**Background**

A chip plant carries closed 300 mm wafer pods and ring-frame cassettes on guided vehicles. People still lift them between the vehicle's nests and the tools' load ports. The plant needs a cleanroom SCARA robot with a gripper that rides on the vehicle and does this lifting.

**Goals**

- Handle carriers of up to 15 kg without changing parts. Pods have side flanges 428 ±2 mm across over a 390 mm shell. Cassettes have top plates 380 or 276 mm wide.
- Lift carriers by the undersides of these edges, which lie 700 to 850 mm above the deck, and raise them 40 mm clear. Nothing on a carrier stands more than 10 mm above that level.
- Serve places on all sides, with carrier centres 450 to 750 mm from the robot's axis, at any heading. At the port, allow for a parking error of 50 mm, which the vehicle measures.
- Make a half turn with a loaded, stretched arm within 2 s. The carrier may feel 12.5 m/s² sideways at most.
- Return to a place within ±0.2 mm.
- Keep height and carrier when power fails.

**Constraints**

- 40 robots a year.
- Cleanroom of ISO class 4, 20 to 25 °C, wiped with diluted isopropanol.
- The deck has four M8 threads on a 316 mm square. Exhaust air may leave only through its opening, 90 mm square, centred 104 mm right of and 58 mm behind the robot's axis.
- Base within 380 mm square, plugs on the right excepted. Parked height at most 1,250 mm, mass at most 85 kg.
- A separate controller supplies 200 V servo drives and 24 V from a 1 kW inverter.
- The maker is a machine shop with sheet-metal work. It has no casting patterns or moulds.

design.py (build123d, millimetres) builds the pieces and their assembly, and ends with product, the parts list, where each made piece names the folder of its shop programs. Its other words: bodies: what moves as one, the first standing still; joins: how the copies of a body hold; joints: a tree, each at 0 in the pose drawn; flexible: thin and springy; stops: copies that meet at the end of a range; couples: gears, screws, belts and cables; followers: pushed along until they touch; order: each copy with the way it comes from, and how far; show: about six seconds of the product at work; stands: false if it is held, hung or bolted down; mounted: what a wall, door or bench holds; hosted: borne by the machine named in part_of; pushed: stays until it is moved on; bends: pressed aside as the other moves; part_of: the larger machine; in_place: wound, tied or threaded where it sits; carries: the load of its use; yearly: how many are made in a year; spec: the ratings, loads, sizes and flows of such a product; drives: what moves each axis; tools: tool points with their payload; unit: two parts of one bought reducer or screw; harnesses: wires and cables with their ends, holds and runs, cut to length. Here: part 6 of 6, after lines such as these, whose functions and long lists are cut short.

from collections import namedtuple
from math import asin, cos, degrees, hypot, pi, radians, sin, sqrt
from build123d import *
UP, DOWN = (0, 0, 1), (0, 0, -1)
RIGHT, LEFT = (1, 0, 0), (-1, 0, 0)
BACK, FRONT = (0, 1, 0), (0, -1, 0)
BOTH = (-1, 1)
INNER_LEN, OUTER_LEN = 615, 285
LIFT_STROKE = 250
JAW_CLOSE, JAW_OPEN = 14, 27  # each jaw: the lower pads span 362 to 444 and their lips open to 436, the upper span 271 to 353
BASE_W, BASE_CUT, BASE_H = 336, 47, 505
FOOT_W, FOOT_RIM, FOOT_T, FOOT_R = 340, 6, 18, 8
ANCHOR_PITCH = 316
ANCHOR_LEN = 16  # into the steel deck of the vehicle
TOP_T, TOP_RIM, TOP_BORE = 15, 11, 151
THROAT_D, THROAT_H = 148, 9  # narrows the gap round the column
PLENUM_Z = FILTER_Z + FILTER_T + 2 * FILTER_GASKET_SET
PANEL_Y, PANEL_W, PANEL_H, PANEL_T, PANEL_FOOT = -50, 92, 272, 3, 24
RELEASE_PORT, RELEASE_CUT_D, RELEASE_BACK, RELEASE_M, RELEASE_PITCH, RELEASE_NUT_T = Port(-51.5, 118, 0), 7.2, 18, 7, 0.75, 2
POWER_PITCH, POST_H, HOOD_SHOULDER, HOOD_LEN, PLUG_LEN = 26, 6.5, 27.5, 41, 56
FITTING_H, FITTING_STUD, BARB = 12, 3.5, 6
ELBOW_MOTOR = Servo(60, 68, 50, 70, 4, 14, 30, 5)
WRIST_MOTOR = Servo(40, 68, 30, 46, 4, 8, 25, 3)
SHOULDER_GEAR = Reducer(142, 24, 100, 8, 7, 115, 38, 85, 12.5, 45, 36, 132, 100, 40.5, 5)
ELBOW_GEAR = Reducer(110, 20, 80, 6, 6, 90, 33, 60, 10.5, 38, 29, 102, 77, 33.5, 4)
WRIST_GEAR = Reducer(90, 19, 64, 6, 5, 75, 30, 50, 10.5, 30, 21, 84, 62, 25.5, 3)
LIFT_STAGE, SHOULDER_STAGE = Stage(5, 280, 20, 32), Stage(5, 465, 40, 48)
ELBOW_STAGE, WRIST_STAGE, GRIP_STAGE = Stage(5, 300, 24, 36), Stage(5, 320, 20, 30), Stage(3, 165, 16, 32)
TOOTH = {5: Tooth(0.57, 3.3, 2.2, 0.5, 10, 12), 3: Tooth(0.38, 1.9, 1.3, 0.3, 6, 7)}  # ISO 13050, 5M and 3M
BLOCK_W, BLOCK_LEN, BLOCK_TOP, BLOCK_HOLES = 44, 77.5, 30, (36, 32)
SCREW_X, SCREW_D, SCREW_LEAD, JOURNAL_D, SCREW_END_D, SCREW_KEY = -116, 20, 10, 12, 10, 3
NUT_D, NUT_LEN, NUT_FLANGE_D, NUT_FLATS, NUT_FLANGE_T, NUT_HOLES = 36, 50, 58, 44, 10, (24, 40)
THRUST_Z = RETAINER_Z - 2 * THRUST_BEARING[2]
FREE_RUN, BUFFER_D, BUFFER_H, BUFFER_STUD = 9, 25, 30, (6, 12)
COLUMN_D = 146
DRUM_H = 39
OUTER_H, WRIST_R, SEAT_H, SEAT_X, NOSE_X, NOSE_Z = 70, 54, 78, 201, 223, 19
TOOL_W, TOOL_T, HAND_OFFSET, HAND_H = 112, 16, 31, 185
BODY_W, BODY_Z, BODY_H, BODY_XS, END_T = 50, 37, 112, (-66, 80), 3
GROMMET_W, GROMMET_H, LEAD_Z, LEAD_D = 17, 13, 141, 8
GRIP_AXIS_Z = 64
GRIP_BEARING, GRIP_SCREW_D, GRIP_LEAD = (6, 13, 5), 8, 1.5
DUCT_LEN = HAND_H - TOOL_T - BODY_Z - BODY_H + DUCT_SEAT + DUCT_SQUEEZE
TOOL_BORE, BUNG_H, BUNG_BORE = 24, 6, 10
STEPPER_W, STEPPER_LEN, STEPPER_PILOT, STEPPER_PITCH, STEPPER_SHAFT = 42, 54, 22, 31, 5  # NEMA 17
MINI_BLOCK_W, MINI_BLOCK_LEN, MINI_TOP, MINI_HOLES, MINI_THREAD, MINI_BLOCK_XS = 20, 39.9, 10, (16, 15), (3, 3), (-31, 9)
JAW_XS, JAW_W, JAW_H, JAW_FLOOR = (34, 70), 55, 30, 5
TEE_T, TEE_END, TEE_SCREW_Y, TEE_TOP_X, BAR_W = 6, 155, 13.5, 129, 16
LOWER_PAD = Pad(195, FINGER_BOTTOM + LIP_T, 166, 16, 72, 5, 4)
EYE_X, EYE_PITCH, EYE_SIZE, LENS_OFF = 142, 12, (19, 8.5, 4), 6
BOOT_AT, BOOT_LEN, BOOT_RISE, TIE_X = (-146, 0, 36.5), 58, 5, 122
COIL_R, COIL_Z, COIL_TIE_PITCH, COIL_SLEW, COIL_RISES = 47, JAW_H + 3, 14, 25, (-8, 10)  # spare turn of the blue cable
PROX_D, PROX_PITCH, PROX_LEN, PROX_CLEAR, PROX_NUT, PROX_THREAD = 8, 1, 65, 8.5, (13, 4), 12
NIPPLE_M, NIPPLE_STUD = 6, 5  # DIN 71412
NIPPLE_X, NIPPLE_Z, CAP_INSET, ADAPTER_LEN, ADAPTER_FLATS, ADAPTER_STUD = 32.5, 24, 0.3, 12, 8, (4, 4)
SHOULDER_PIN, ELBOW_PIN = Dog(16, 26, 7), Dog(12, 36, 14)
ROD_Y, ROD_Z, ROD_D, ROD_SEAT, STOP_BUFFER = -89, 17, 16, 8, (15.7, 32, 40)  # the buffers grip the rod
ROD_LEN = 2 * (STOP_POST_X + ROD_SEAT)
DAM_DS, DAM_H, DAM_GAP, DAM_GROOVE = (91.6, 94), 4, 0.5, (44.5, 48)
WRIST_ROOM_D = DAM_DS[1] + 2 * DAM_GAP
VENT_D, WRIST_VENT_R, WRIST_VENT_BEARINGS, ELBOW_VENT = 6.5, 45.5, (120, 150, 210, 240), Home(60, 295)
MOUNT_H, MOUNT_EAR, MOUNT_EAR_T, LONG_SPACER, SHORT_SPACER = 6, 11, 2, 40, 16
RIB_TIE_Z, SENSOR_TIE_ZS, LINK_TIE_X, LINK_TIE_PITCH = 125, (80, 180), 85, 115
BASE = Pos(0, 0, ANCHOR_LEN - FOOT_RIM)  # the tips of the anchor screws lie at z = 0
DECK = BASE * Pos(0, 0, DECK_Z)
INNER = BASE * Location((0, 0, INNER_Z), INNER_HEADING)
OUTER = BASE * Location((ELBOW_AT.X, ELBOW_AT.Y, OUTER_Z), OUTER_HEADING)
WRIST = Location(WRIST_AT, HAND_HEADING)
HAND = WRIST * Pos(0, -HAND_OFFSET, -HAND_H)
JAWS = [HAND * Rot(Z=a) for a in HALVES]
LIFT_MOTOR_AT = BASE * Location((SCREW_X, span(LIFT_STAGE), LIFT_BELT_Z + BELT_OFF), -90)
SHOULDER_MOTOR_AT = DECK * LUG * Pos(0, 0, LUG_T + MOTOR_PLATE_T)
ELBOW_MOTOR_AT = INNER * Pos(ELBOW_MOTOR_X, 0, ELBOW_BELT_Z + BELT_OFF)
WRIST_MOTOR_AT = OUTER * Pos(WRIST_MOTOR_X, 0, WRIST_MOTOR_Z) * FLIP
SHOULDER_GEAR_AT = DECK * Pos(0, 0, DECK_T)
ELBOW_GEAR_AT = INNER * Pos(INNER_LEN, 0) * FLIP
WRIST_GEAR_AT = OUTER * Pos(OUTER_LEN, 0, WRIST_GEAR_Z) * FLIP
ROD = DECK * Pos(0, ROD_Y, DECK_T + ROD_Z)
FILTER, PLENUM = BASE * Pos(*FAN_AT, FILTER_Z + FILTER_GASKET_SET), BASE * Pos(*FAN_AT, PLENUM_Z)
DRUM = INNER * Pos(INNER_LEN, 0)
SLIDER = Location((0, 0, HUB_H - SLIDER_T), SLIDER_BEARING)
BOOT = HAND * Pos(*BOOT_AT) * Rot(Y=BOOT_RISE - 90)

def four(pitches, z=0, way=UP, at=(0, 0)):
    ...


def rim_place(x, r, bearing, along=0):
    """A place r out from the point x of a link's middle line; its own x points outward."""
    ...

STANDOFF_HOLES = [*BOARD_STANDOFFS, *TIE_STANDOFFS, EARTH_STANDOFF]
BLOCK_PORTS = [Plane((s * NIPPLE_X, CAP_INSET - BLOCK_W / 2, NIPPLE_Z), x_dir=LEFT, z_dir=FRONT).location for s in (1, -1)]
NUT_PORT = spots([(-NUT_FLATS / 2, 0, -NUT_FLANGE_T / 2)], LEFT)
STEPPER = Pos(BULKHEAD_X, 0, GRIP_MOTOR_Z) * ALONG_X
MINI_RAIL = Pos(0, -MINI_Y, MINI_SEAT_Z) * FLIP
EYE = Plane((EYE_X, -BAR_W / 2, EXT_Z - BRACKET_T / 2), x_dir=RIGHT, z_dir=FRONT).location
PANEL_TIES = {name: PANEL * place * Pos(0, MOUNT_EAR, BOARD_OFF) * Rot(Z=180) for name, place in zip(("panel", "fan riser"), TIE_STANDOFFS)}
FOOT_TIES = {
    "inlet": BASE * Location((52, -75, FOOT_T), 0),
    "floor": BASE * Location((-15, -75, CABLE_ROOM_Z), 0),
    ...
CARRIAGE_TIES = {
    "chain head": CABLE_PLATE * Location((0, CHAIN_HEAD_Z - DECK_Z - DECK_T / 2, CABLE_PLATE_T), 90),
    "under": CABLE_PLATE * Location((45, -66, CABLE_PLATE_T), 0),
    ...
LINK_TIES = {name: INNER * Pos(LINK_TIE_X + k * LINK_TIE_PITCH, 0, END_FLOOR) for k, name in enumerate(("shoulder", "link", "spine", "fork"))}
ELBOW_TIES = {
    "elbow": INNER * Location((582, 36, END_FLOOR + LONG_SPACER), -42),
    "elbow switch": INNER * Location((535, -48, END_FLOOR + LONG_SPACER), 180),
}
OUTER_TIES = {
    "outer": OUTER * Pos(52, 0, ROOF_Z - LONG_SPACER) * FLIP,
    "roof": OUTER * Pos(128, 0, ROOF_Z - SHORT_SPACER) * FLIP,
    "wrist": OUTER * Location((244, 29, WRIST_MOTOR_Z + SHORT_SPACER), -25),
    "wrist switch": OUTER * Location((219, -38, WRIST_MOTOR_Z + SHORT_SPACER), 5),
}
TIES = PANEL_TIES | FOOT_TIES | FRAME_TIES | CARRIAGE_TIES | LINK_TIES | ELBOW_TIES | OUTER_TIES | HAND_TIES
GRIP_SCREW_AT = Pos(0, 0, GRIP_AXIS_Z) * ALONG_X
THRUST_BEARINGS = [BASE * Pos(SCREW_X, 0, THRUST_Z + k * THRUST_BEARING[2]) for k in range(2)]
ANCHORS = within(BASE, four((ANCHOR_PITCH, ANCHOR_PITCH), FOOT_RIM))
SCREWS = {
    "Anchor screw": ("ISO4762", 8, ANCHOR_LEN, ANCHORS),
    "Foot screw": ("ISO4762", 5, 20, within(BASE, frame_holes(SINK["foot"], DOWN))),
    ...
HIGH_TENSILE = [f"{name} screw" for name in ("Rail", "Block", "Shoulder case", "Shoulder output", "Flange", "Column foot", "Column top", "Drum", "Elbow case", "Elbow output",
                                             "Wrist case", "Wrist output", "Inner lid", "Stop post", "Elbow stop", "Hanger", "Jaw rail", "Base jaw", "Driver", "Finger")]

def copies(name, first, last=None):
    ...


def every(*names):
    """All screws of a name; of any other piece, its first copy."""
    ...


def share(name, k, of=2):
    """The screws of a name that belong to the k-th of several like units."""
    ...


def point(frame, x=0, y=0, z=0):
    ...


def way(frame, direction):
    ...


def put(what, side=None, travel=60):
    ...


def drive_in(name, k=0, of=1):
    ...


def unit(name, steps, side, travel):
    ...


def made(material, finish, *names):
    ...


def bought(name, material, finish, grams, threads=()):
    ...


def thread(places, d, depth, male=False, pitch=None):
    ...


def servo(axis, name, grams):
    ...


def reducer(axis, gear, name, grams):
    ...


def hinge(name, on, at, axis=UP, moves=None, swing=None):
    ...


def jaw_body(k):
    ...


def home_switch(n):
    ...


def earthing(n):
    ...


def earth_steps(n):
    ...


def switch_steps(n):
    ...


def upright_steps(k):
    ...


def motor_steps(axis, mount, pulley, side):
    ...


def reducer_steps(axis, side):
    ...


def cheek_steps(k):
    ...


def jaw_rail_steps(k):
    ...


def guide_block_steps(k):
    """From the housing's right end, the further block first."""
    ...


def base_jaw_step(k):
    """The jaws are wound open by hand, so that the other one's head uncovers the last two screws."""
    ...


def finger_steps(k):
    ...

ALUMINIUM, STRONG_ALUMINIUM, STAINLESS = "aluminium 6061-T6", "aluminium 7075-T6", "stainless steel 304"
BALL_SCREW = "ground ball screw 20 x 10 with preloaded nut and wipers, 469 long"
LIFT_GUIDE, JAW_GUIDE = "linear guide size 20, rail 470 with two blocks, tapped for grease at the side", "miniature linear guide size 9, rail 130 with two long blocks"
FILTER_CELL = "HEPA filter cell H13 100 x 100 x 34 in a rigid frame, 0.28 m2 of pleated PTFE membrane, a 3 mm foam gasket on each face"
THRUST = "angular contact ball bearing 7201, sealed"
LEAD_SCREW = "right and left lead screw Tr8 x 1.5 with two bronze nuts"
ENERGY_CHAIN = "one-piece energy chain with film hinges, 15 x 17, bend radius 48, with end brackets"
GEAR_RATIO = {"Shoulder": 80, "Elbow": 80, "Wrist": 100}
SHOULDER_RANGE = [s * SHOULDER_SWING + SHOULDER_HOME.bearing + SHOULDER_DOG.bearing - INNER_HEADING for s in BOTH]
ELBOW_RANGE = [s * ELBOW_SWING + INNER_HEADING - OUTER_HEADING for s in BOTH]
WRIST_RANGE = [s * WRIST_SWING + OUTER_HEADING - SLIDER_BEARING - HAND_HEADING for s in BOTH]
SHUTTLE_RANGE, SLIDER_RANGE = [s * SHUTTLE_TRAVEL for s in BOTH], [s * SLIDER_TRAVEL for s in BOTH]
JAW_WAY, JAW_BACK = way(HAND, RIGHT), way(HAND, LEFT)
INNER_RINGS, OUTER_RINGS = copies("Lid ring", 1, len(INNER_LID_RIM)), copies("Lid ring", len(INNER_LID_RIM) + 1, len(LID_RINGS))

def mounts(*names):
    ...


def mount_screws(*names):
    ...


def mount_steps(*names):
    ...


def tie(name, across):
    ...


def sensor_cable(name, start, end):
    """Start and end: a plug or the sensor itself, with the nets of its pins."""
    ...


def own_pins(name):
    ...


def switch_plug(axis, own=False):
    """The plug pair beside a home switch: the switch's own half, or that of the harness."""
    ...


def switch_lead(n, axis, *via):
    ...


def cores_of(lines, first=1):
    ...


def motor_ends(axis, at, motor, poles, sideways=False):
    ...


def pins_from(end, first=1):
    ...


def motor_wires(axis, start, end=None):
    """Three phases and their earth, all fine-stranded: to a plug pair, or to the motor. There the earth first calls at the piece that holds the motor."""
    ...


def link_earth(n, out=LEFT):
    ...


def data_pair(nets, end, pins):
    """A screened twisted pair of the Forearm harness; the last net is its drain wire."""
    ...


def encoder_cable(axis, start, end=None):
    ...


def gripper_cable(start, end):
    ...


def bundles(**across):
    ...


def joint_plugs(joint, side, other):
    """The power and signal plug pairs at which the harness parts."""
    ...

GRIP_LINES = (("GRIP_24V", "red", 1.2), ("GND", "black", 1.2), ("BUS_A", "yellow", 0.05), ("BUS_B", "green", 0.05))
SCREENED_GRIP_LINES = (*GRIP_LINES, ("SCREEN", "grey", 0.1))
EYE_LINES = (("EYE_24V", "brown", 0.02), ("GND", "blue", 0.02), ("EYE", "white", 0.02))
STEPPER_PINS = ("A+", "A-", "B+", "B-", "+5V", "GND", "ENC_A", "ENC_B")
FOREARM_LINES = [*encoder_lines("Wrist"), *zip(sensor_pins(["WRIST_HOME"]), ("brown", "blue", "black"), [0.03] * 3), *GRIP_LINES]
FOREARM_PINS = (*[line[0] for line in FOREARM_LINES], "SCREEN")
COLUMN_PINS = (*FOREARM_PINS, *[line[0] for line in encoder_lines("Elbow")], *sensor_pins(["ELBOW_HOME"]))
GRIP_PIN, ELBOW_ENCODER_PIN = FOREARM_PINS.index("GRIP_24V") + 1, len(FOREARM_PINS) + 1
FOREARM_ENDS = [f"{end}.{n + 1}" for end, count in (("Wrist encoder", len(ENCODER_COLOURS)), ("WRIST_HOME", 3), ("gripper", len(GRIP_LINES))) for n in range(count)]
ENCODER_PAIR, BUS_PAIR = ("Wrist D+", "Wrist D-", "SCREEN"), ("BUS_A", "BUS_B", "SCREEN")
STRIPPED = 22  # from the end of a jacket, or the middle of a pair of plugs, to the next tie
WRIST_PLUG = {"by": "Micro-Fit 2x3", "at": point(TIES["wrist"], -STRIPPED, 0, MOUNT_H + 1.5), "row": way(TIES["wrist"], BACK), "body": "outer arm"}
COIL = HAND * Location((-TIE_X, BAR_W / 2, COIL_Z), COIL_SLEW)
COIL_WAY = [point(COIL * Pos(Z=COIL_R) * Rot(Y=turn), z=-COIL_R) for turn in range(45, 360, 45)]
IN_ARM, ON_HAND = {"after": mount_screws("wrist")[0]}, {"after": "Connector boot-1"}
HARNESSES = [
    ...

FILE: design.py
    # It unplugs under the deck, where a new shoulder belt slips over its plugs
    {"name": "Arm", **IN_ARM,
     "ends": {**joint_plugs("shoulder", RIGHT, "Base"), **motor_ends("Elbow", ELBOW_MOTOR_AT, ELBOW_MOTOR, 4),
              "Elbow earth": link_earth(2), "ELBOW_HOME": switch_plug("Elbow"), **joint_plugs("elbow", LEFT, "Forearm")},
     "holds": bundles(column=10, **dict.fromkeys(LINK_TIES, 10)),
     "runs": [["shoulder mains", 41, "column"], ["shoulder signals", 43, "column"],
              ["column", 1138, point(DECK, 56, -24, -58), point(DECK, 28, -3, -54), point(DECK, z=-6), point(DECK, z=84), point(INNER, z=-40), "shoulder"],
              ["shoulder", LINK_TIE_PITCH + 2, "link", LINK_TIE_PITCH + 2, "spine", LINK_TIE_PITCH + 2, "fork"],
              ["fork", 120, "Elbow power"], ["fork", 120, "Elbow encoder"], ["fork", 58, "Elbow earth"], ["fork", 110, point(INNER, 475, -26, 42), "ELBOW_HOME"],
              ["fork", 120, point(INNER, 478, 20, 48), "elbow mains"], ["fork", 130, point(INNER, 482, 30, 38), "elbow signals"]],
     "wires": [*motor_wires("Elbow", pins_from("shoulder mains", 5)), *motor_wires("Wrist", pins_from("shoulder mains"), pins_from("elbow mains"))],
     "cables": [encoder_cable("Elbow", pins_from("shoulder signals", ELBOW_ENCODER_PIN)), encoder_cable("Wrist", pins_from("shoulder signals"), pins_from("elbow signals")),
                sensor_cable("ELBOW_HOME", ("shoulder signals", COLUMN_PINS), own_pins("ELBOW_HOME")),
                sensor_cable("WRIST_HOME", ("shoulder signals", COLUMN_PINS), ("elbow signals", FOREARM_PINS)),
                gripper_cable(pins_from("shoulder signals", GRIP_PIN), pins_from("elbow signals", GRIP_PIN))]},
    # Only loose fine-stranded wires cross the elbow, and two thin screened pairs for the encoder's data and the gripper's bus, each screen on its own pin.
    # They are tied with the arm stretched, and twist 160 degrees each way over 130 mm of the axis. A new elbow belt slips over their plugs.
    {"name": "Forearm", **IN_ARM,
     "ends": {**joint_plugs("elbow", RIGHT, "Arm"), **motor_ends("Wrist", WRIST_MOTOR_AT, WRIST_MOTOR, 4, sideways=True),
              "Wrist earth": link_earth(3), "WRIST_HOME": switch_plug("Wrist"),
              "gripper": WRIST_PLUG | {"out": way(TIES["wrist"], LEFT), "mates": "Hand lead.plug"}},
     "holds": bundles(elbow=6, outer=6, roof=4),
     "runs": [["elbow mains", 42, "elbow"], ["elbow signals", 50, "elbow"],
              ["elbow", 255, point(INNER, INNER_LEN, 0, 48), point(OUTER, z=26), "outer"],
              ["outer", 105, "Wrist power"], ["outer", 110, "Wrist encoder"], ["outer", 125, "Wrist earth"], ["outer", 85, "roof"],
              ["roof", 110, point(OUTER, 157, -14, 66), point(OUTER, 172, -32, 92), "WRIST_HOME"],
              ["roof", 137, point(OUTER, 157, 14, 66), point(OUTER, 195, 40, 97), "gripper"]],
     "wires": [*motor_wires("Wrist", pins_from("elbow mains")),
               *[[net, f"elbow signals.{n}", end, f"{'AWG24' if amps > 1 else 'AWG28'} PTFE flex {colour}", amps]
                 for n, ((net, colour, amps), end) in enumerate(zip(FOREARM_LINES, FOREARM_ENDS), 1) if net not in ENCODER_PAIR + BUS_PAIR]],
     "cables": [data_pair(ENCODER_PAIR, "Wrist encoder", (3, 4, 7)), data_pair(BUS_PAIR, "gripper", (3, 4, 5))]},
    switch_lead(1, "Shoulder", 105, point(DECK, -20, 66, -38)),
    switch_lead(2, "Elbow", 70),
    switch_lead(3, "Wrist", 35),
    # It unplugs under the wrist cap, so that it and the wrist belt are changed without the arm's harness. Supply and bus are each a twisted pair, the bus with the drain wire.
    {"name": "Hand lead", **ON_HAND,
     "ends": {"plug": WRIST_PLUG | {"out": way(TIES["wrist"], RIGHT), "mates": "Forearm.gripper"},
              "jacket": {"by": "strip", "at": point(TIES["hand"], -STRIPPED, 0, MOUNT_H + 3), "along": way(TIES["hand"], RIGHT), "body": "hand"},
              "boot": {"on": "Connector boot-1", "by": "mould", "at": point(BOOT, -2, 4.2), "out": way(BOOT, DOWN)}},
     "holds": {"wrist": tie("wrist", 3), "mouth": {"at": point(WRIST, z=BUNG_H - TOOL_T + 2), "along": list(DOWN)}, "hand": tie("hand", 6),
               **{name: {"tie": "Tee bar-2", "at": point(HAND, s * COIL_TIE_PITCH / 2 - TIE_X, BAR_W / 2, COIL_Z), "along": way(COIL * Rot(Y=rise), LEFT)}
                  for s, rise, name in zip(BOTH, COIL_RISES, ("loop out", "loop in"))}},
     "runs": [["plug", 14, "wrist"], {"via": ["wrist", 172, point(OUTER, OUTER_LEN, 0, 90), "mouth"], "cover": "sleeve"},
              {"via": ["mouth", 61, "jacket"], "cover": "conduit 7"}, {"via": ["jacket", STRIPPED, "hand"], "cover": "shrink"},
              ["hand", 175, point(HAND, -45, 36, 40), "loop in"], ["loop in", 304, *COIL_WAY, "loop out", 17.8, "boot"]],
     "wires": [[net, f"plug.{n}", f"jacket.{n}", f"{'AWG24' if amps > 1 else 'AWG28'} PTFE flex twisted {colour}", amps] for n, (net, colour, amps) in enumerate(SCREENED_GRIP_LINES, 1)],
     "cables": [{"kind": "5x0.25 twisted blue robot cable", "d": 5.5, "from": "jacket", "to": "boot", "cores": cores_of(SCREENED_GRIP_LINES)}]},
    {"name": "Gripper leads", "after": "Carrier screw-2",
     "ends": {"board": {"board": "Gripper board-1", "ref": "J1"},
              "jackets": {"by": "strip", "at": point(HAND, BODY_XS[0] + 3, 0, LEAD_Z), "along": JAW_BACK, "body": "hand"},
              "boot": {"on": "Connector boot-1", "by": "mould", "at": point(BOOT, 1, -3), "out": way(BOOT, DOWN), **ON_HAND},
              "sensor": {"on": "Carrier sensor-1", "by": "lead", "at": point(JAWS[1] * EYE, EYE_SIZE[0] / 2, 0, EYE_SIZE[2] / 2), "out": JAW_BACK, **ON_HAND}},
     "holds": {"grommet": {"by": "Grommet-1", "at": point(HAND, BODY_XS[0] - END_T / 2, 0, LEAD_Z), "along": JAW_BACK, "after": "@left end"},
               "cuff": {"at": point(HAND, BODY_XS[0] - 13, 0, LEAD_Z - 2.2), "along": way(HAND * Rot(Y=-24), LEFT), **ON_HAND},
               "tie": {"tie": "Tee bar-2", "at": point(HAND, -TIE_X, -5, JAW_H + 7.5), "along": JAW_BACK, **ON_HAND}},
     "runs": [["board", 55, point(HAND, -56, 0, 112), "jackets"], {"via": ["jackets", 4.5, "grommet", 11.8, "cuff"], "cover": "white shrink"},
              ["cuff", 137, point(HAND, -86, -5, 120), point(HAND, -79, -9, 65), "tie", 24.5, "boot"],
              {"via": ["tie", 105, point(HAND, -136, 17, 28), point(HAND, -143, 16, 8), point(HAND, -157, 12, 0), point(HAND, -165, 11, 10), "sensor"], "cover": "sleeve"}],
     "wires": [[net, f"board.{n}", f"jackets.{n}", f"AWG26 PTFE {colour}", amps] for n, (net, colour, amps) in enumerate(GRIP_LINES + EYE_LINES, 1)],
     "cables": [{"kind": "2x0.34 white robot cable", "d": 4.5, "from": "jackets", "to": "boot", "cores": cores_of(GRIP_LINES[:2])},
                {"kind": "2x0.14 white robot cable", "d": 4, "from": "jackets", "to": "boot", "cores": cores_of(GRIP_LINES[2:], 3)},
                {"kind": "3x0.05 white robot cable", "d": 2, "from": "jackets", "to": "sensor", "cores": cores_of(EYE_LINES, 5)}]},
    {"name": "Grip motor", "after": "@grip drive",
     "ends": {"motor": {"on": "Grip motor case-1", "by": "lead", "at": point(HAND * STEPPER, 8, 0, -STEPPER_LEN), "out": JAW_BACK, "row": way(HAND, BACK), "pitch": 1.5},
              "board": {"board": "Gripper board-1", "ref": "J2"}},
     "runs": [["motor", 60, "board"]],
     "wires": [[net, f"motor.{n}", f"board.{n}", f"AWG26 {colour}", 1.2 if n < 5 else 0.05]
               for n, (net, colour) in enumerate(zip(STEPPER_PINS, ("brown", "orange", "yellow", "blue", "red", "black", "white", "green")), 1)]},
]

product = {
    "name": "Cleanroom SCARA robot for wafer carriers",
    "yearly": 40,
    "part_of": "automated guided vehicle",
    "stands": False,
    "mounted": ["Foot plate-1"],
    "pieces": {
        **made(ALUMINIUM, "aluminium", "Foot plate", "Top plate", "Upright", "Rib", "Bearing housing", "Bearing retainer", "Lift motor stool",
               "Lift screw pulley", "Motor pulley", "Deck", "Cheek", "Shoulder motor plate", "Shoulder motor pulley", "Shoulder pulley",
               "Shoulder flange", "Column foot", "Column", "Inner link", "Inner lid", "Motor cap", "Elbow drum", "Elbow pulley", "Elbow motor stool",
               "Outer link", "Outer lid", "Wrist cap", "Wrist pulley", "Wrist motor plate", "Wrist motor pulley", "Wrist hub", "Tool plate",
               "Left end plate", "Right end plate", "Bearing block", "Bulkhead", "Board carrier", "Grip motor pulley", "Grip screw pulley",
               "Tee bar", "Lift motor pulley", "Plenum"),
        **made(STRONG_ALUMINIUM, "aluminium", "Finger", "Stop post", "Elbow stop", "Wrist stop"),
        **made(ALUMINIUM, "black anodised", "Hanger", "Jaw extension", "Jaw block"),
        **made(STRONG_ALUMINIUM, "black anodised", "Finger bracket"),
        **made("aluminium 6063-T6", "aluminium", "Gripper housing"),
        **made(STAINLESS, "stainless steel", "Right cover", "Left cover", "Cover strip", "Connector panel", "Sensor dog", "Cable plate", "Right tray", "Left tray"),
        **made("stainless steel 17-4PH", "steel", "Base jaw", "Jaw driver"),  # bought aged, H1025
        **made("acetal (POM)", "white plastic", "Shoulder guard tube", "Elbow guard tube", "Wrist guard tube"),
        **made("foam", "black rubber", "Inner gasket", "Outer gasket"),  # microcellular urethane
        **made("rubber PU", "#a08a3c plastic", "Upper pad"),  # both from cast urethane plate, 95 Shore A
        **made("rubber PU", "#9a6e10 plastic", "Lower pad"),
        **made("FR4", "green plastic", "Interface board", "Gripper board"),
        **made("bronze CuAl10", "bronze", "Stop shuttle", "Wrist slider"),  # both run in cleanroom grease
        **made(ALUMINIUM, "aluminium", "Tail housing"),
        **servo("Lift", "AC servo motor 200 V 400 W with absolute encoder and 24 V holding brake of 1.5 N m", 1700),
        **servo("Shoulder", "AC servo motor 200 V 400 W with absolute encoder", 1200),
        **servo("Elbow", "AC servo motor 200 V 200 W with absolute encoder", 800),
        **servo("Wrist", "AC servo motor 200 V 100 W with absolute encoder", 420),
        **reducer("Shoulder", SHOULDER_GEAR, "hollow strain wave reducer size 32, 80:1, with crossed roller bearing", 4500),
        **reducer("Elbow", ELBOW_GEAR, "hollow strain wave reducer size 25, 80:1, with crossed roller bearing", 2100),
        **reducer("Wrist", WRIST_GEAR, "hollow strain wave reducer size 20, 100:1, with crossed roller bearing", 1380),
        "Grip motor case": bought("stepper motor NEMA 17 24 V 20 W with encoder", "steel", "black paint", 365, thread(four((STEPPER_PITCH, STEPPER_PITCH)), 3, 5)),
        "Grip motor shaft": bought("stepper motor NEMA 17 24 V 20 W with encoder", "steel", "steel", 5),
        "Ball screw": bought(BALL_SCREW, "steel", "steel", 1000, thread([Pos(0, 0, THRUST_Z)], JOURNAL_D, 16, True, 1)),
        "Ball nut": bought(BALL_SCREW, "steel", "steel", 360, thread(four(NUT_HOLES), 5, NUT_FLANGE_T) + thread(NUT_PORT, NIPPLE_M, NIPPLE_STUD + 2)),
        "Lift rail": bought(LIFT_GUIDE, "steel", "steel", 1040),
        "Lift block": bought(LIFT_GUIDE, "steel", "steel", 300, thread(four(BLOCK_HOLES, BLOCK_TOP), 5, 6) + thread(BLOCK_PORTS, ADAPTER_STUD[0], ADAPTER_STUD[1] + 2)),
        "Nipple adapter": bought("grease nipple extension M4 to M6, 12 long", "steel", "zinc steel", 4,
                                 thread([Pos()], *ADAPTER_STUD, True) + thread([Pos(0, 0, ADAPTER_LEN)], NIPPLE_M, NIPPLE_STUD + 2)),
        "Block nipple": bought("grease nipple DIN 71412 C, M6, angled", "steel", "zinc steel", 5, thread([Pos()], NIPPLE_M, NIPPLE_STUD, True)),
        "Nut nipple": bought("grease nipple DIN 71412 A, M6", "steel", "zinc steel", 3, thread([Pos()], NIPPLE_M, NIPPLE_STUD, True)),
        "Jaw rail": bought(JAW_GUIDE, "stainless steel", "steel", 49),
        "Jaw guide block": bought(JAW_GUIDE, "stainless steel", "steel", 26, thread(four(MINI_HOLES, MINI_TOP), *MINI_THREAD)),
        "Grip lead screw": bought(LEAD_SCREW, "stainless steel", "steel", 50),
        "Grip nut": bought(LEAD_SCREW, "bronze", "bronze", 8),
        "Thrust outer ring": bought(THRUST, "steel", "steel", 26),
        "Thrust inner ring": bought(THRUST, "steel", "steel", 11),
        "Tail outer ring": {"bought": "BEARING 6001"},
        "Tail inner ring": {"bought": "BEARING 6001"},
        "Grip outer ring": {"bought": "BEARING 686"},
        "Grip inner ring": {"bought": "BEARING 686"},
        "Locknut": {"bought": "ISO10511 M12x1"},
        **{f"{axis} belt": bought(f"toothed belt {stage.length}-{stage.pitch}M-{TOOTH[stage.pitch].belt}", "rubber PU", "black rubber", round(stage.length * stage.pitch / 150))
           for axis, stage in (("Lift", LIFT_STAGE), ("Shoulder", SHOULDER_STAGE), ("Elbow", ELBOW_STAGE), ("Wrist", WRIST_STAGE), ("Grip", GRIP_STAGE))},
        "Fan": bought("high-pressure fan 80 x 38, 24 V 7.2 W, 37 l/s free, 380 Pa shut", "PBT", "black plastic", 160),
        "Exhaust filter": bought(FILTER_CELL, "felt", "white plastic", 68),
        "Filter gasket": bought(FILTER_CELL, "foam", "black rubber", 1),
        "Buffer": bought("urethane buffer 25 x 30 on an M6 stud, 80 Shore A, 150 N/mm", "rubber PU", "#c89a30 plastic", 24, thread([Pos()], *BUFFER_STUD, True)),
        "Stop buffer": bought("urethane buffer 32 x 40 for a 16 mm rod, 95 Shore A", "rubber PU", "#c89a30 plastic", 29),
        "Stop ring": bought("urethane buffer ring 22 x 13.5 for a 12 mm pin, 95 Shore A", "rubber PU", "#c89a30 plastic", 4),
        **{f"{axis} stop pin": bought(f"hardened dowel pin ISO 8734, {pin.d} x {pin.length}", "steel", "steel", grams)
           for axis, pin, grams in (("Shoulder", SHOULDER_PIN, 41), ("Elbow", ELBOW_PIN, 32))},
        "Stop rod": bought(f"hardened and ground shaft {ROD_D} h6 x {ROD_LEN:g}", "steel", "steel", 252),
        "Earth washer": bought("toothed lock washer DIN 6797 A 4.3", "stainless steel", "stainless steel", 0.1),
        "Wrist bung": bought("split cable grommet for a 24 mm hole, bore 10", "rubber EPDM", "black rubber", 3),
        "Suction sleeve": bought(f"rubber sleeve 15 x 9 x {DUCT_LEN}", "rubber EPDM", "black rubber", 3),
        "Lid ring": bought("spacer ring 3.2 x 6 x 1", "stainless steel", "stainless steel", 0.2),
        "Lift sensor": bought("optical fork sensor 24 V, slot 5", "PBT", "black plastic", 3),
        "Home switch": bought("inductive proximity sensor M8 x 1 x 65, 24 V, range 2 mm, for steel only", "stainless steel", "stainless steel", 14,
                              thread([Pos(0, 0, PROX_LEN)], PROX_D, PROX_LEN, True, PROX_PITCH)),
        "Switch nut": {"bought": "ISO4035 M8x1"},
        "Flag key": bought("parallel key DIN 6885 A 5 x 5 x 14", "steel", "nickel", 2.5),
        "Nut pin": bought("spring pin ISO 8752 2 x 14", "spring steel", "steel", 0.3),
        "Carrier sensor": bought("reflective optical sensor 24 V with background suppression, 20 to 100 mm", "PBT", "black plastic", 2),
        "Power socket": bought("circular flange socket, shell 24, 17 poles 250 V", "zinc", "nickel", 35, thread([Pos(0, 0, 15)], 24, 10, True, 1.5)),
        "Power plug": bought("circular cable plug, shell 24, 17 poles 250 V", "zinc", "nickel", 70, thread([Pos(0, 0, 15)], 24, 9, False, 1.5)),
        "Encoder socket": bought("D-sub 25 panel socket", "steel", "nickel", 12),
        "Encoder plug": bought("D-sub 25 plug in a metal hood", "zinc", "nickel", 60),
        "Signal socket": bought("D-sub 26 high-density panel socket", "steel", "nickel", 9),
        "Signal plug": bought("D-sub 26 high-density plug in a metal hood", "zinc", "nickel", 45),
        "Service socket": bought("D-sub 9 panel socket", "steel", "nickel", 7),
        "Pendant socket": bought("D-sub 15 high-density panel socket", "steel", "nickel", 7),
        "Bridging plug": bought("D-sub 15 high-density bridging plug in a metal hood", "zinc", "nickel", 35),
        "Jack post": bought("D-sub jack post M3", "brass", "nickel", 1, thread([Pos(0, 0, 1)], 3, 5, True) + thread([Pos(0, 0, POST_H)], 3, 4.7)),
        "Network coupler": bought("RJ45 panel coupler, snap-in", "PC", "nickel", 8),
        "Brake release button": bought("momentary push button switch M7, normally open, 24 V 1 A", "brass", "nickel", 4,
                                       thread([Pos(0, 0, RELEASE_NUT_T + 1)], RELEASE_M, RELEASE_NUT_T + 1 + PANEL_T, True, RELEASE_PITCH)),
        "Button nut": bought("panel nut M7 x 0.75", "brass", "nickel", 0.8, thread([Pos(0, 0, RELEASE_NUT_T)], RELEASE_M, RELEASE_NUT_T, False, RELEASE_PITCH)),
        "Air fitting": bought("push-in panel fitting M5 for 4 mm hose, with a barb behind", "brass", "nickel", 3, thread([Pos()], 5, FITTING_STUD, True)),
        "Suction fitting": bought("push-in fitting M5 for 4 mm hose", "brass", "nickel", 3, thread([Pos()], 5, FITTING_STUD, True)),
        "Grommet": bought("slide-in grommet, bore 8", "rubber", "light grey rubber", 2),
        "Connector boot": bought("inline connector in a vinyl boot", "PVC", "#85807f plastic", 14),
        "Energy chain": bought(ENERGY_CHAIN, "PA6", "black plastic", 30) | {"flexible": True},
        "Chain bracket": bought(ENERGY_CHAIN, "PA6", "black plastic", 3),
        "Tie mount": bought("screw-on cable tie mount", "PA6", "white plastic", 0.6),
        **{f"{name} spacer": bought(f"hexagon spacer M3 x {length}, male and female", "brass", "nickel", length / 5, thread([Pos()], 3, 7) + thread([Pos(0, 0, -length)], 3, 5, True))
           for name, length in (("Long", LONG_SPACER), ("Short", SHORT_SPACER), ("Plenum", PLENUM_Z - FOOT_T))},
        "Frame dowel": {"bought": "ISO2338 5x16"},
        "Housing dowel": {"bought": "ISO2338 5x16"},
        "Hub dowel": {"bought": "ISO2338 5x16"},
        "Hanger dowel": {"bought": "ISO2338 4x16"},
        "Gripper dowel": {"bought": "ISO2338 4x10"},
        "Standoff": {"bought": "STANDOFF M3x8"},
        "Slot washer": {"bought": "ISO7089 M5", "finish": "stainless steel"},
        **dict.fromkeys(("Wrist plate washer", "Tail washer"), {"bought": "ISO7089 M4", "finish": "stainless steel"}),
        **{name: {"bought": f"{standard} M{m}x{length}", "finish": "stainless steel"} for name, (standard, m, length, places) in SCREWS.items()},
        **{name: {"bought": "{} M{}x{} 10.9".format(*SCREWS[name]), "finish": "nickel"} for name in HIGH_TENSILE},
        "Anchor screw": {"bought": f"ISO4762 M8x{ANCHOR_LEN}", "finish": "stainless steel", "hosted": True},
    },
    "bodies": {
        "base": ["Foot plate-1"],
        "carriage": every("Deck", "Ball nut", "Sensor dog", "Shoulder reducer case", "Shoulder motor plate", "Shoulder motor case", "Shoulder belt", "Nut screw",
                          "Gusset screw", "Cheek screw", "Block screw", "Dog screw", "Shoulder plate screw", "Shoulder motor screw", "Shoulder case screw")
        + copies("Cheek", 1, 2) + copies("Lift block", 1, 4) + copies("Slot washer", 5, 8) + every("Cable plate", "Cable plate screw", "Chain bracket") + share("Chain screw", 1)
        + copies("Buffer", 1, 4) + copies("Nipple adapter", 1, 4) + copies("Block nipple", 1, 4)
        + every("Nut nipple", "Stop rod", "Stop post screw") + copies("Stop post", 1, 2) + copies("Stop buffer", 1, 2)
        + earthing(1) + home_switch(1) + mounts(*CARRIAGE_TIES) + mount_screws(*CARRIAGE_TIES),
        "shuttle": every("Stop shuttle"),
        "inner arm": every("Column", "Shoulder reducer output", "Shoulder guard tube", "Shoulder flange", "Column foot", "Inner link", "Inner gasket", "Inner lid",
                           "Motor cap", "Elbow drum", "Elbow reducer case", "Elbow belt", "Elbow motor stool", "Elbow motor case", "Shoulder output screw",
                           "Flange screw", "Column foot screw", "Column top screw", "Drum screw", "Elbow stool screw", "Elbow motor screw", "Elbow case screw",
                           "Inner lid screw", "Motor cap screw", "Elbow stop", "Elbow stop screw") + copies("Slot washer", 9, 12) + copies("Long spacer", 1, 2)
        + every("Shoulder stop pin") + earthing(2) + INNER_RINGS + home_switch(2) + mounts(*LINK_TIES, *ELBOW_TIES) + mount_screws(*LINK_TIES, *ELBOW_TIES),
        "outer arm": every("Outer link", "Elbow reducer output", "Elbow guard tube", "Outer gasket", "Outer lid", "Wrist cap", "Wrist reducer case", "Wrist belt",
                           "Wrist motor plate", "Wrist motor case", "Elbow output screw", "Wrist plate screw", "Wrist motor screw", "Wrist case screw",
                           "Outer lid screw", "Wrist cap screw", "Elbow stop pin", "Stop ring", "Wrist stop", "Wrist stop screw")
        + copies("Wrist plate washer", 1, 4) + copies("Short spacer", 1, 3) + ["Long spacer-3"]
        + earthing(3) + OUTER_RINGS + home_switch(3) + mounts(*OUTER_TIES) + mount_screws(*OUTER_TIES),
        "hand": every("Wrist hub", "Wrist reducer output", "Wrist guard tube", "Tool plate", "Hanger", "Gripper housing", "Left end plate", "Right end plate",
                      "Grommet", "Bearing block", "Bulkhead", "Board carrier", "Gripper board", "Grip motor case", "Grip belt", "Wrist output screw",
                      "Tool plate screw", "Hanger screw", "Gripper screw", "Left end screw", "Right end screw", "Bearing block screw", "Bulkhead screw",
                      "Stepper screw", "Carrier screw", "Gripper board screw", "Jaw rail screw", "Flag key", "Hub dowel",
                      "Wrist bung", "Suction sleeve", "Right tray", "Left tray", "Tray screw")
        + copies("Hanger dowel", 1, 2) + copies("Gripper dowel", 1, 2) + copies("Grip outer ring", 1, 2) + copies("Jaw rail", 1, 2) + mounts("hand") + mount_screws("hand"),
        "slider": every("Wrist slider"),
        "right jaw": jaw_body(0),
        "left jaw": jaw_body(1) + every("Carrier sensor", "Carrier sensor screw", "Connector boot"),
        "lift screw": every("Ball screw", "Locknut", "Lift screw pulley", "Lift pulley set screw", "Tail inner ring") + copies("Thrust inner ring", 1, 2),
        "lift rotor": every("Lift motor shaft", "Lift motor pulley", "Lift motor set screw"),
        **{f"{axis.lower()} input": every(f"{axis} reducer input", f"{axis} pulley", f"{axis} pulley screw") for axis in GEAR_RATIO},
        "shoulder rotor": every("Shoulder motor shaft", "Shoulder motor pulley", "Shoulder motor set screw"),
        "elbow rotor": every("Elbow motor shaft", "Motor pulley", "Elbow motor set screw"),
        "wrist rotor": every("Wrist motor shaft", "Wrist motor pulley", "Wrist motor set screw"),
        "grip screw": every("Grip lead screw", "Grip screw pulley", "Grip pulley set screw") + copies("Grip inner ring", 1, 2),
        "grip rotor": every("Grip motor shaft", "Grip motor pulley", "Stepper set screw"),
    },
    "joins": [
        *[[dowel, "Upright-1", "press"] for dowel in copies("Frame dowel", 1, 4)],
        *[[dowel, "Hanger-1", "press"] for dowel in copies("Hanger dowel", 1, 2) + copies("Gripper dowel", 1, 2)],
        # The standoffs are self-clinching: their heads, which are not drawn, lock in the sheet
        *[[standoff, "Connector panel-1", "press"] for standoff in copies("Standoff", 1, len(STANDOFF_HOLES))],
        *[[f"Grip nut-{n}", f"Jaw driver-{n}", "press"] for n in (1, 2)],
        *[[f"Nut pin-{n}", f"Jaw driver-{n}", "press"] for n in (1, 2)],
        *[[pin, "Wrist hub-1", "press"] for pin in every("Flag key", "Hub dowel")],
        ["Shoulder stop pin-1", "Shoulder flange-1", "press"],
        ["Elbow stop pin-1", "Outer link-1", "press"],
        ["Stop ring-1", "Elbow stop pin-1", "press"],
        *[[buffer, "Stop rod-1", "press"] for buffer in copies("Stop buffer", 1, 2)],
        *[[rubber, "Tool plate-1", "press"] for rubber in every("Wrist bung", "Suction sleeve")],
        *[[ring, "Grip lead screw-1", "press"] for ring in copies("Grip inner ring", 1, 2)],
        *[[dowel, "Bearing housing-1", "press"] for dowel in copies("Housing dowel", 1, 2)],
        ["Tail outer ring-1", "Tail housing-1", "press"],
        ["Network coupler-1", "Connector panel-1", "snap"],
    ],

    "joints": [
        {"name": "lift", "type": "slide", "on": "base", "moves": "carriage", "at": point(DECK), "axis": list(UP), "range": [0, LIFT_STROKE]},
        hinge("shoulder", "carriage", SHOULDER_GEAR_AT, moves="inner arm", swing=SHOULDER_RANGE),
        hinge("elbow", "inner arm", ELBOW_GEAR_AT, moves="outer arm", swing=ELBOW_RANGE),
        hinge("wrist", "outer arm", WRIST_GEAR_AT, moves="hand", swing=WRIST_RANGE),
        {"name": "grip", "type": "slide", "on": "hand", "moves": "right jaw", "at": point(JAWS[0] * MINI_RAIL), "axis": JAW_WAY, "range": [-JAW_CLOSE, JAW_OPEN]},
        {"name": "left jaw", "type": "slide", "on": "hand", "moves": "left jaw", "at": point(JAWS[1] * MINI_RAIL), "axis": JAW_BACK, "range": [-JAW_CLOSE, JAW_OPEN]},
        hinge("lift screw", "base", THRUST_BEARINGS[1]),
        hinge("lift rotor", "base", LIFT_MOTOR_AT),
        hinge("shoulder input", "carriage", SHOULDER_GEAR_AT),
        hinge("shoulder rotor", "carriage", SHOULDER_MOTOR_AT),
        hinge("elbow input", "inner arm", ELBOW_GEAR_AT),
        hinge("elbow rotor", "inner arm", ELBOW_MOTOR_AT),
        hinge("wrist input", "outer arm", WRIST_GEAR_AT),
        hinge("wrist rotor", "outer arm", WRIST_MOTOR_AT),
        hinge("grip screw", "hand", HAND * GRIP_SCREW_AT, JAW_WAY),
        hinge("grip rotor", "hand", HAND * STEPPER, JAW_WAY),
        {"name": "shuttle", "type": "slide", "on": "carriage", "moves": "shuttle", "at": point(ROD), "axis": list(RIGHT), "range": SHUTTLE_RANGE},
        hinge("slider", "hand", WRIST * SLIDER, swing=SLIDER_RANGE),
    ],
    "followers": [{"joint": "shuttle", "between": every("Stop shuttle", "Shoulder stop pin"), "pushed": True},
                  {"joint": "slider", "between": every("Wrist slider", "Wrist stop"), "pushed": True}],
    "stops": [
        *[{"joint": "shuttle", "at": end, "between": ["Stop shuttle-1", f"Stop buffer-{n}"]} for n, end in enumerate(SHUTTLE_RANGE, 1)],
        *[{"joint": "slider", "at": end, "between": every("Wrist slider", "Wrist hub")} for end in SLIDER_RANGE],
        {"joint": "grip", "at": -JAW_CLOSE, "between": copies("Jaw driver", 1, 2)},
        {"joint": "grip", "at": JAW_OPEN, "between": every("Jaw driver", "Bulkhead")},
    ],
    "couples": [
        {"follows": "lift screw", "drive": "lift", "ratio": -360 / SCREW_LEAD, "between": ["Ball screw-1", "Ball nut-1"], "unit": True},
        {"follows": "lift rotor", "drive": "lift screw", "between": ["Lift motor pulley-1", "Lift screw pulley-1"], "belt": "Lift belt-1"},
        # With the circular spline as its output, a reducer gives one more than its nominal ratio
        *[{"follows": f"{axis.lower()} input", "drive": axis.lower(), "ratio": ratio + 1, "between": every(f"{axis} reducer input", f"{axis} reducer output"), "unit": True}
          for axis, ratio in GEAR_RATIO.items()],
        {"follows": "shoulder rotor", "drive": "shoulder input", "between": ["Shoulder motor pulley-1", "Shoulder pulley-1"], "belt": "Shoulder belt-1"},
        {"follows": "elbow rotor", "drive": "elbow input", "between": ["Motor pulley-1", "Elbow pulley-1"], "belt": "Elbow belt-1"},
        {"follows": "wrist rotor", "drive": "wrist input", "between": ["Wrist motor pulley-1", "Wrist pulley-1"], "belt": "Wrist belt-1"},
        {"follows": "grip screw", "drive": "grip", "ratio": -360 / GRIP_LEAD, "between": ["Grip lead screw-1", "Grip nut-1"], "unit": True},
        {"follows": "left jaw", "drive": "grip screw", "ratio": -GRIP_LEAD / 360, "between": ["Grip nut-2", "Grip lead screw-1"], "unit": True},
        {"follows": "grip rotor", "drive": "grip screw", "between": ["Grip motor pulley-1", "Grip screw pulley-1"], "belt": "Grip belt-1"},
    ],
    # Motor torque x belt x screw or reducer, at 90% for the ball screw and 70% for the reducers; the drives limit the peaks to what the gearing bears.
    # The lift's rated force falls to 720 N at full speed; its brake holds 1700 N against 580. The grip's force is that of each jaw.
    "drives": [
        {"joint": "lift", "by": every("Lift motor case", "Lift motor shaft"), "rated": 1140, "peak": 2690, "speed": 500, "brake": True},
        {"joint": "shoulder", "by": every("Shoulder motor case", "Shoulder motor shaft"), "rated": 85, "peak": 255, "speed": 188, "brake": False},
        {"joint": "elbow", "by": every("Elbow motor case", "Elbow motor shaft"), "rated": 53, "peak": 137, "speed": 151, "brake": False},
        {"joint": "wrist", "by": every("Wrist motor case", "Wrist motor shaft"), "rated": 33, "peak": 82, "speed": 118, "brake": False},
        {"joint": "grip", "by": every("Grip motor case", "Grip motor shaft"), "rated": 240, "peak": 305, "speed": 15, "brake": False},
    ],
    # The lips carry a cassette by its top plate, and the motor keeps pushing, so that the jaws follow one that squares itself.
    "tools": [{"on": "Gripper housing-1", "at": point(HAND, z=LOWER_PAD.z), "payload_kg": 15}],
    # The chain's moving end is fast to its bracket on the carriage, and rolls up with it
    "bends": [["Energy chain-1", *mounts("chain head")]],
    "harnesses": HARNESSES,
    "order": [
        put("Foot plate"), put(every("Exhaust filter") + copies("Filter gasket", 1, 2), UP), put(copies("Plenum spacer", 1, 4), UP), put("Plenum", UP), drive_in("Plenum screw"),
        put("Fan", UP), drive_in("Fan screw"), *mount_steps(*FOOT_TIES), put("Earth washer", UP), drive_in("Earth screw"),
        # The foot plate lies on an open stand, where its screws are reached from below
        *upright_steps(0),
        *unit("ball screw", [put("Bearing housing"), put(copies("Housing dowel", 1, 2), DOWN), *[put([f"Thrust outer ring-{n}", f"Thrust inner ring-{n}"], UP) for n in (1, 2)],
                             put("Bearing retainer", UP), drive_in("Retainer screw"), put(every("Ball screw", "Ball nut"), UP, 80), put("Locknut", DOWN),
                             put("Lift screw pulley", DOWN), drive_in("Lift pulley set screw"), put("Nut nipple", LEFT), put("Suction fitting", RIGHT)], UP, 500),
        drive_in("Housing screw"),
        *motor_steps("Lift", "Lift motor stool", "Lift motor pulley-1", UP), put("Lift belt") | {"in_place": "wound"},
        put(copies("Slot washer", 1, 4), UP), drive_in("Lift stool screw"), *mount_steps("stool"),
        *unit("carriage", [put("Deck"), *cheek_steps(0), *cheek_steps(1), drive_in("Gusset screw"), put("Sensor dog", RIGHT), drive_in("Dog screw"),
                           *mount_steps("deck", "shoulder switch"), *mount_steps("lug"), *earth_steps(1),
                           *unit("shoulder stop", [put("Stop rod"), put("Stop shuttle", RIGHT, ROD_LEN), put(["Stop buffer-1"], LEFT), put(["Stop buffer-2"], RIGHT),
                                                   put(["Stop post-1"], RIGHT), put(["Stop post-2"], LEFT)], UP, 100),
                           drive_in("Stop post screw"),
                           *reducer_steps("Shoulder", UP), *switch_steps(1),
                           *unit("flange", [put("Shoulder flange"), put("Shoulder stop pin", DOWN)], UP, 60), drive_in("Shoulder output screw"),
                           *motor_steps("Shoulder", "Shoulder motor plate", "Shoulder motor pulley-1", UP), put("Shoulder belt") | {"in_place": "wound"},
                           put(copies("Slot washer", 5, 8), UP), drive_in("Shoulder plate screw"),
                           put("Cable plate", FRONT, 20), drive_in("Cable plate screw"), *mount_steps("chain head", "under", "column")], UP, 500),
        # The carriage has gone onto the front rail alone. The rear rail is fed down through its blocks, and tightened once the carriage has run its stroke.
        *upright_steps(1), drive_in("Nut screw"), put(every("Energy chain", "Chain bracket"), LEFT), drive_in("Chain screw", 0, 2), drive_in("Chain screw", 1, 2),
        *unit("column", [put("Column"), put("Column foot", DOWN), drive_in("Column foot screw")], UP, 320), drive_in("Flange screw"),
        *unit("tail bearing", [put("Tail housing"), put(every("Tail outer ring", "Tail inner ring"), UP)], UP, 30),
        # The screws of top plate and tail housing are tightened with the carriage wound to the top
        put("Top plate", UP, 550), drive_in("Top screw"), put(copies("Tail washer", 1, 4), DOWN, 20), drive_in("Tail screw"),
        *unit("panel", [put("Connector panel"), put(copies("Standoff", 1, len(STANDOFF_HOLES)), RIGHT), *mount_steps(*PANEL_TIES), drive_in("Panel earth screw"),
                        put("Interface board", LEFT), drive_in("Interface board screw"), put("Brake release button", LEFT, 20), put("Button nut", RIGHT, 20),
                        put(every("Power socket", "Encoder socket", "Signal socket", "Pendant socket", "Service socket", "Network coupler") + copies("Air fitting", 1, 2), RIGHT),
                        drive_in("Socket screw"), put(copies("Jack post", 1, 8), RIGHT)], RIGHT, 60),
        drive_in("Panel foot screw"),
        put("Inner link", UP), drive_in("Column top screw"), *earth_steps(2),
        *reducer_steps("Elbow", DOWN), *unit("drum", [put("Elbow drum"), put("Elbow stop", DOWN), drive_in("Elbow stop screw")], DOWN, 60),
        drive_in("Drum screw"), *switch_steps(2),
        *motor_steps("Elbow", "Elbow motor stool", "Motor pulley-1", UP), put("Elbow belt") | {"in_place": "wound"},
        put(copies("Slot washer", 9, 12), UP), drive_in("Elbow stool screw"),
        put(copies("Long spacer", 1, 2), UP), *mount_steps(*LINK_TIES, *ELBOW_TIES),
        *unit("outer link", [put("Outer link"), put("Elbow stop pin", UP), put("Stop ring", UP), *earth_steps(3), *switch_steps(3)], DOWN, 60),
        drive_in("Elbow output screw"), put(["Long spacer-3", "Short spacer-1"], DOWN), *mount_steps("outer", "roof"),
        *reducer_steps("Wrist", DOWN), put("Wrist stop", DOWN), drive_in("Wrist stop screw"),
        *unit("hub", [put("Wrist hub"), put(every("Flag key", "Wrist slider"), UP), put("Hub dowel", DOWN)], DOWN, 60), drive_in("Wrist output screw"),
        *motor_steps("Wrist", "Wrist motor plate", "Wrist motor pulley-1", DOWN), put("Wrist belt") | {"in_place": "wound"},
        put(copies("Wrist plate washer", 1, 4), UP), drive_in("Wrist plate screw"),
        put(copies("Short spacer", 2, 3), UP), *mount_steps("wrist", "wrist switch"),
        *unit("outer lid", [put("Outer lid"), put("Outer gasket", UP), put(OUTER_RINGS, UP)], DOWN, 60), drive_in("Outer lid screw"),
        *unit("tool plate", [put("Tool plate"), put("Suction sleeve", DOWN),
                             *unit("hanger", [put("Hanger"), put(copies("Hanger dowel", 1, 2) + copies("Gripper dowel", 1, 2), way(HAND, BACK))], way(HAND, FRONT), 60),
                             drive_in("Hanger screw")], DOWN, 40),
        drive_in("Tool plate screw"),
        *unit("gripper", [
            put("Gripper housing"), *jaw_rail_steps(0), *jaw_rail_steps(1), *guide_block_steps(0),
            *unit("gripper board", [put("Board carrier"), put("Gripper board", DOWN), drive_in("Gripper board screw")], JAW_BACK, 80), drive_in("Carrier screw"),
            *unit("grip drive", [
                put(every("Grip lead screw") + copies("Grip nut", 1, 2)), put(["Jaw driver-1"], JAW_WAY, 70), put(["Jaw driver-2"], JAW_BACK, 70),
                put(copies("Nut pin", 1, 2), way(HAND, BACK)),
                put(["Grip outer ring-1", "Grip inner ring-1"], JAW_BACK), put(["Grip outer ring-2", "Grip inner ring-2"], JAW_WAY), put("Bulkhead", JAW_WAY),
                put(every("Grip motor case", "Grip motor shaft"), JAW_BACK), drive_in("Stepper screw"),
                put("Grip motor pulley", JAW_WAY), put("Stepper set screw", DOWN, 10)], JAW_WAY, 160),
            *guide_block_steps(1), drive_in("Bulkhead screw"),
            put("Grip screw pulley", JAW_WAY), drive_in("Grip pulley set screw"), put("Grip belt") | {"in_place": "wound"},
            *unit("base jaws", [put("Base jaw"), put(["Base jaw-2"], JAW_BACK, 80)], DOWN, 60), base_jaw_step(0), base_jaw_step(1), drive_in("Driver screw"),
            put("Right end plate", JAW_WAY), drive_in("Right end screw"),
            *unit("left end", [put("Left end plate"), put("Grommet", UP), put("Bearing block", JAW_WAY), drive_in("Bearing block screw")], JAW_BACK, 40),
            drive_in("Left end screw"), put("Right tray", JAW_WAY, 100), put("Left tray", JAW_BACK, 100), drive_in("Tray screw"),
            *finger_steps(0), *finger_steps(1), put("Carrier sensor", way(HAND, BACK)), drive_in("Carrier sensor screw")], way(HAND, BACK), 120),
        drive_in("Gripper screw"), *mount_steps("hand"), put("Connector boot", JAW_BACK),
        {"put": every("Wrist bung"), "path": [[0, 0, -2 * BUNG_H], [TOOL_W * v for v in way(HAND, BACK)]]},
        put("Wrist cap", UP), drive_in("Wrist cap screw"), put("Inner gasket", UP), put(INNER_RINGS, UP),
        *unit("inner lid", [put("Inner lid"), put("Motor cap", UP), drive_in("Motor cap screw")], UP, 60), drive_in("Inner lid screw"),
        put("Right cover", RIGHT, 220), put("Left cover", LEFT, 220), drive_in("Panel screw"),
        put(["Cover strip-1"], FRONT), drive_in("Strip screw", 0, 2), put(["Cover strip-2"], BACK), drive_in("Strip screw", 1, 2),
        *[{"put": copies("Anchor screw", k + 1), "path": [[0, 0, 40], [3 * place.position.X, 0, 0]]} for k, place in enumerate(ANCHORS)],
        put(every("Power plug", "Encoder plug", "Signal plug", "Bridging plug"), RIGHT), drive_in("Plug screw"),
    ],
    "show": [
        {"move": {"lift": 150, "grip": JAW_OPEN}, "seconds": 1.4},
        {"move": {"lift": 0}, "seconds": 0.6},
        {"move": {"grip": 0}, "seconds": 1.4},
        {"move": {"lift": LIFT_STROKE}, "seconds": 0.8},
        {"move": {"shoulder": -75, "elbow": 130, "wrist": -55}, "seconds": 1.4},
        {"move": {"lift": 60}, "seconds": 0.6},
        {"move": {"grip": 10}, "seconds": 0.7},
        {"move": {"lift": 200, "shoulder": 0, "elbow": 0, "wrist": 0}, "seconds": 1.4},
    ],
    "carries": [{"on": copies("Finger", 1, 2), "newtons": 150}],
    "spec": {"grams": 70000,
             "wafer": 300, "watts": 1000, "volts": 200, "range_c": [20, 25],
             # The fan draws air in at the gap round the column, and through the arm from the gripper and the gaps of wrist and elbow, and blows it down through the filter
             "flows": [{"of": "air", "bar": 0, "in": inlet, "out": point(PLENUM, z=1), "bore": bore}
                       for inlet, bore in ((point(BASE, (COLUMN_D + TOP_BORE) / 4, 0, BASE_H - 2), (THROAT_D - COLUMN_D) / 2),
                                           (point(HAND, 0, 10, GRIP_AXIS_Z), 4),
                                           (point(OUTER, OUTER_LEN + WRIST_ROOM_D / 2 - 1, 0, NOSE_Z + DAM_H + 2), 2),
                                           (point(DRUM * rim_place(0, *ELBOW_VENT), z=4 - DRUM_H), 4))],
             "mates": [["Foot plate-1", f"holes {ANCHOR_PITCH}"], ["Bulkhead-1", "NEMA 17 mount"],
                       *[[finger, "cassette top plate"] for finger in copies("Finger", 1, 2)]]},
}
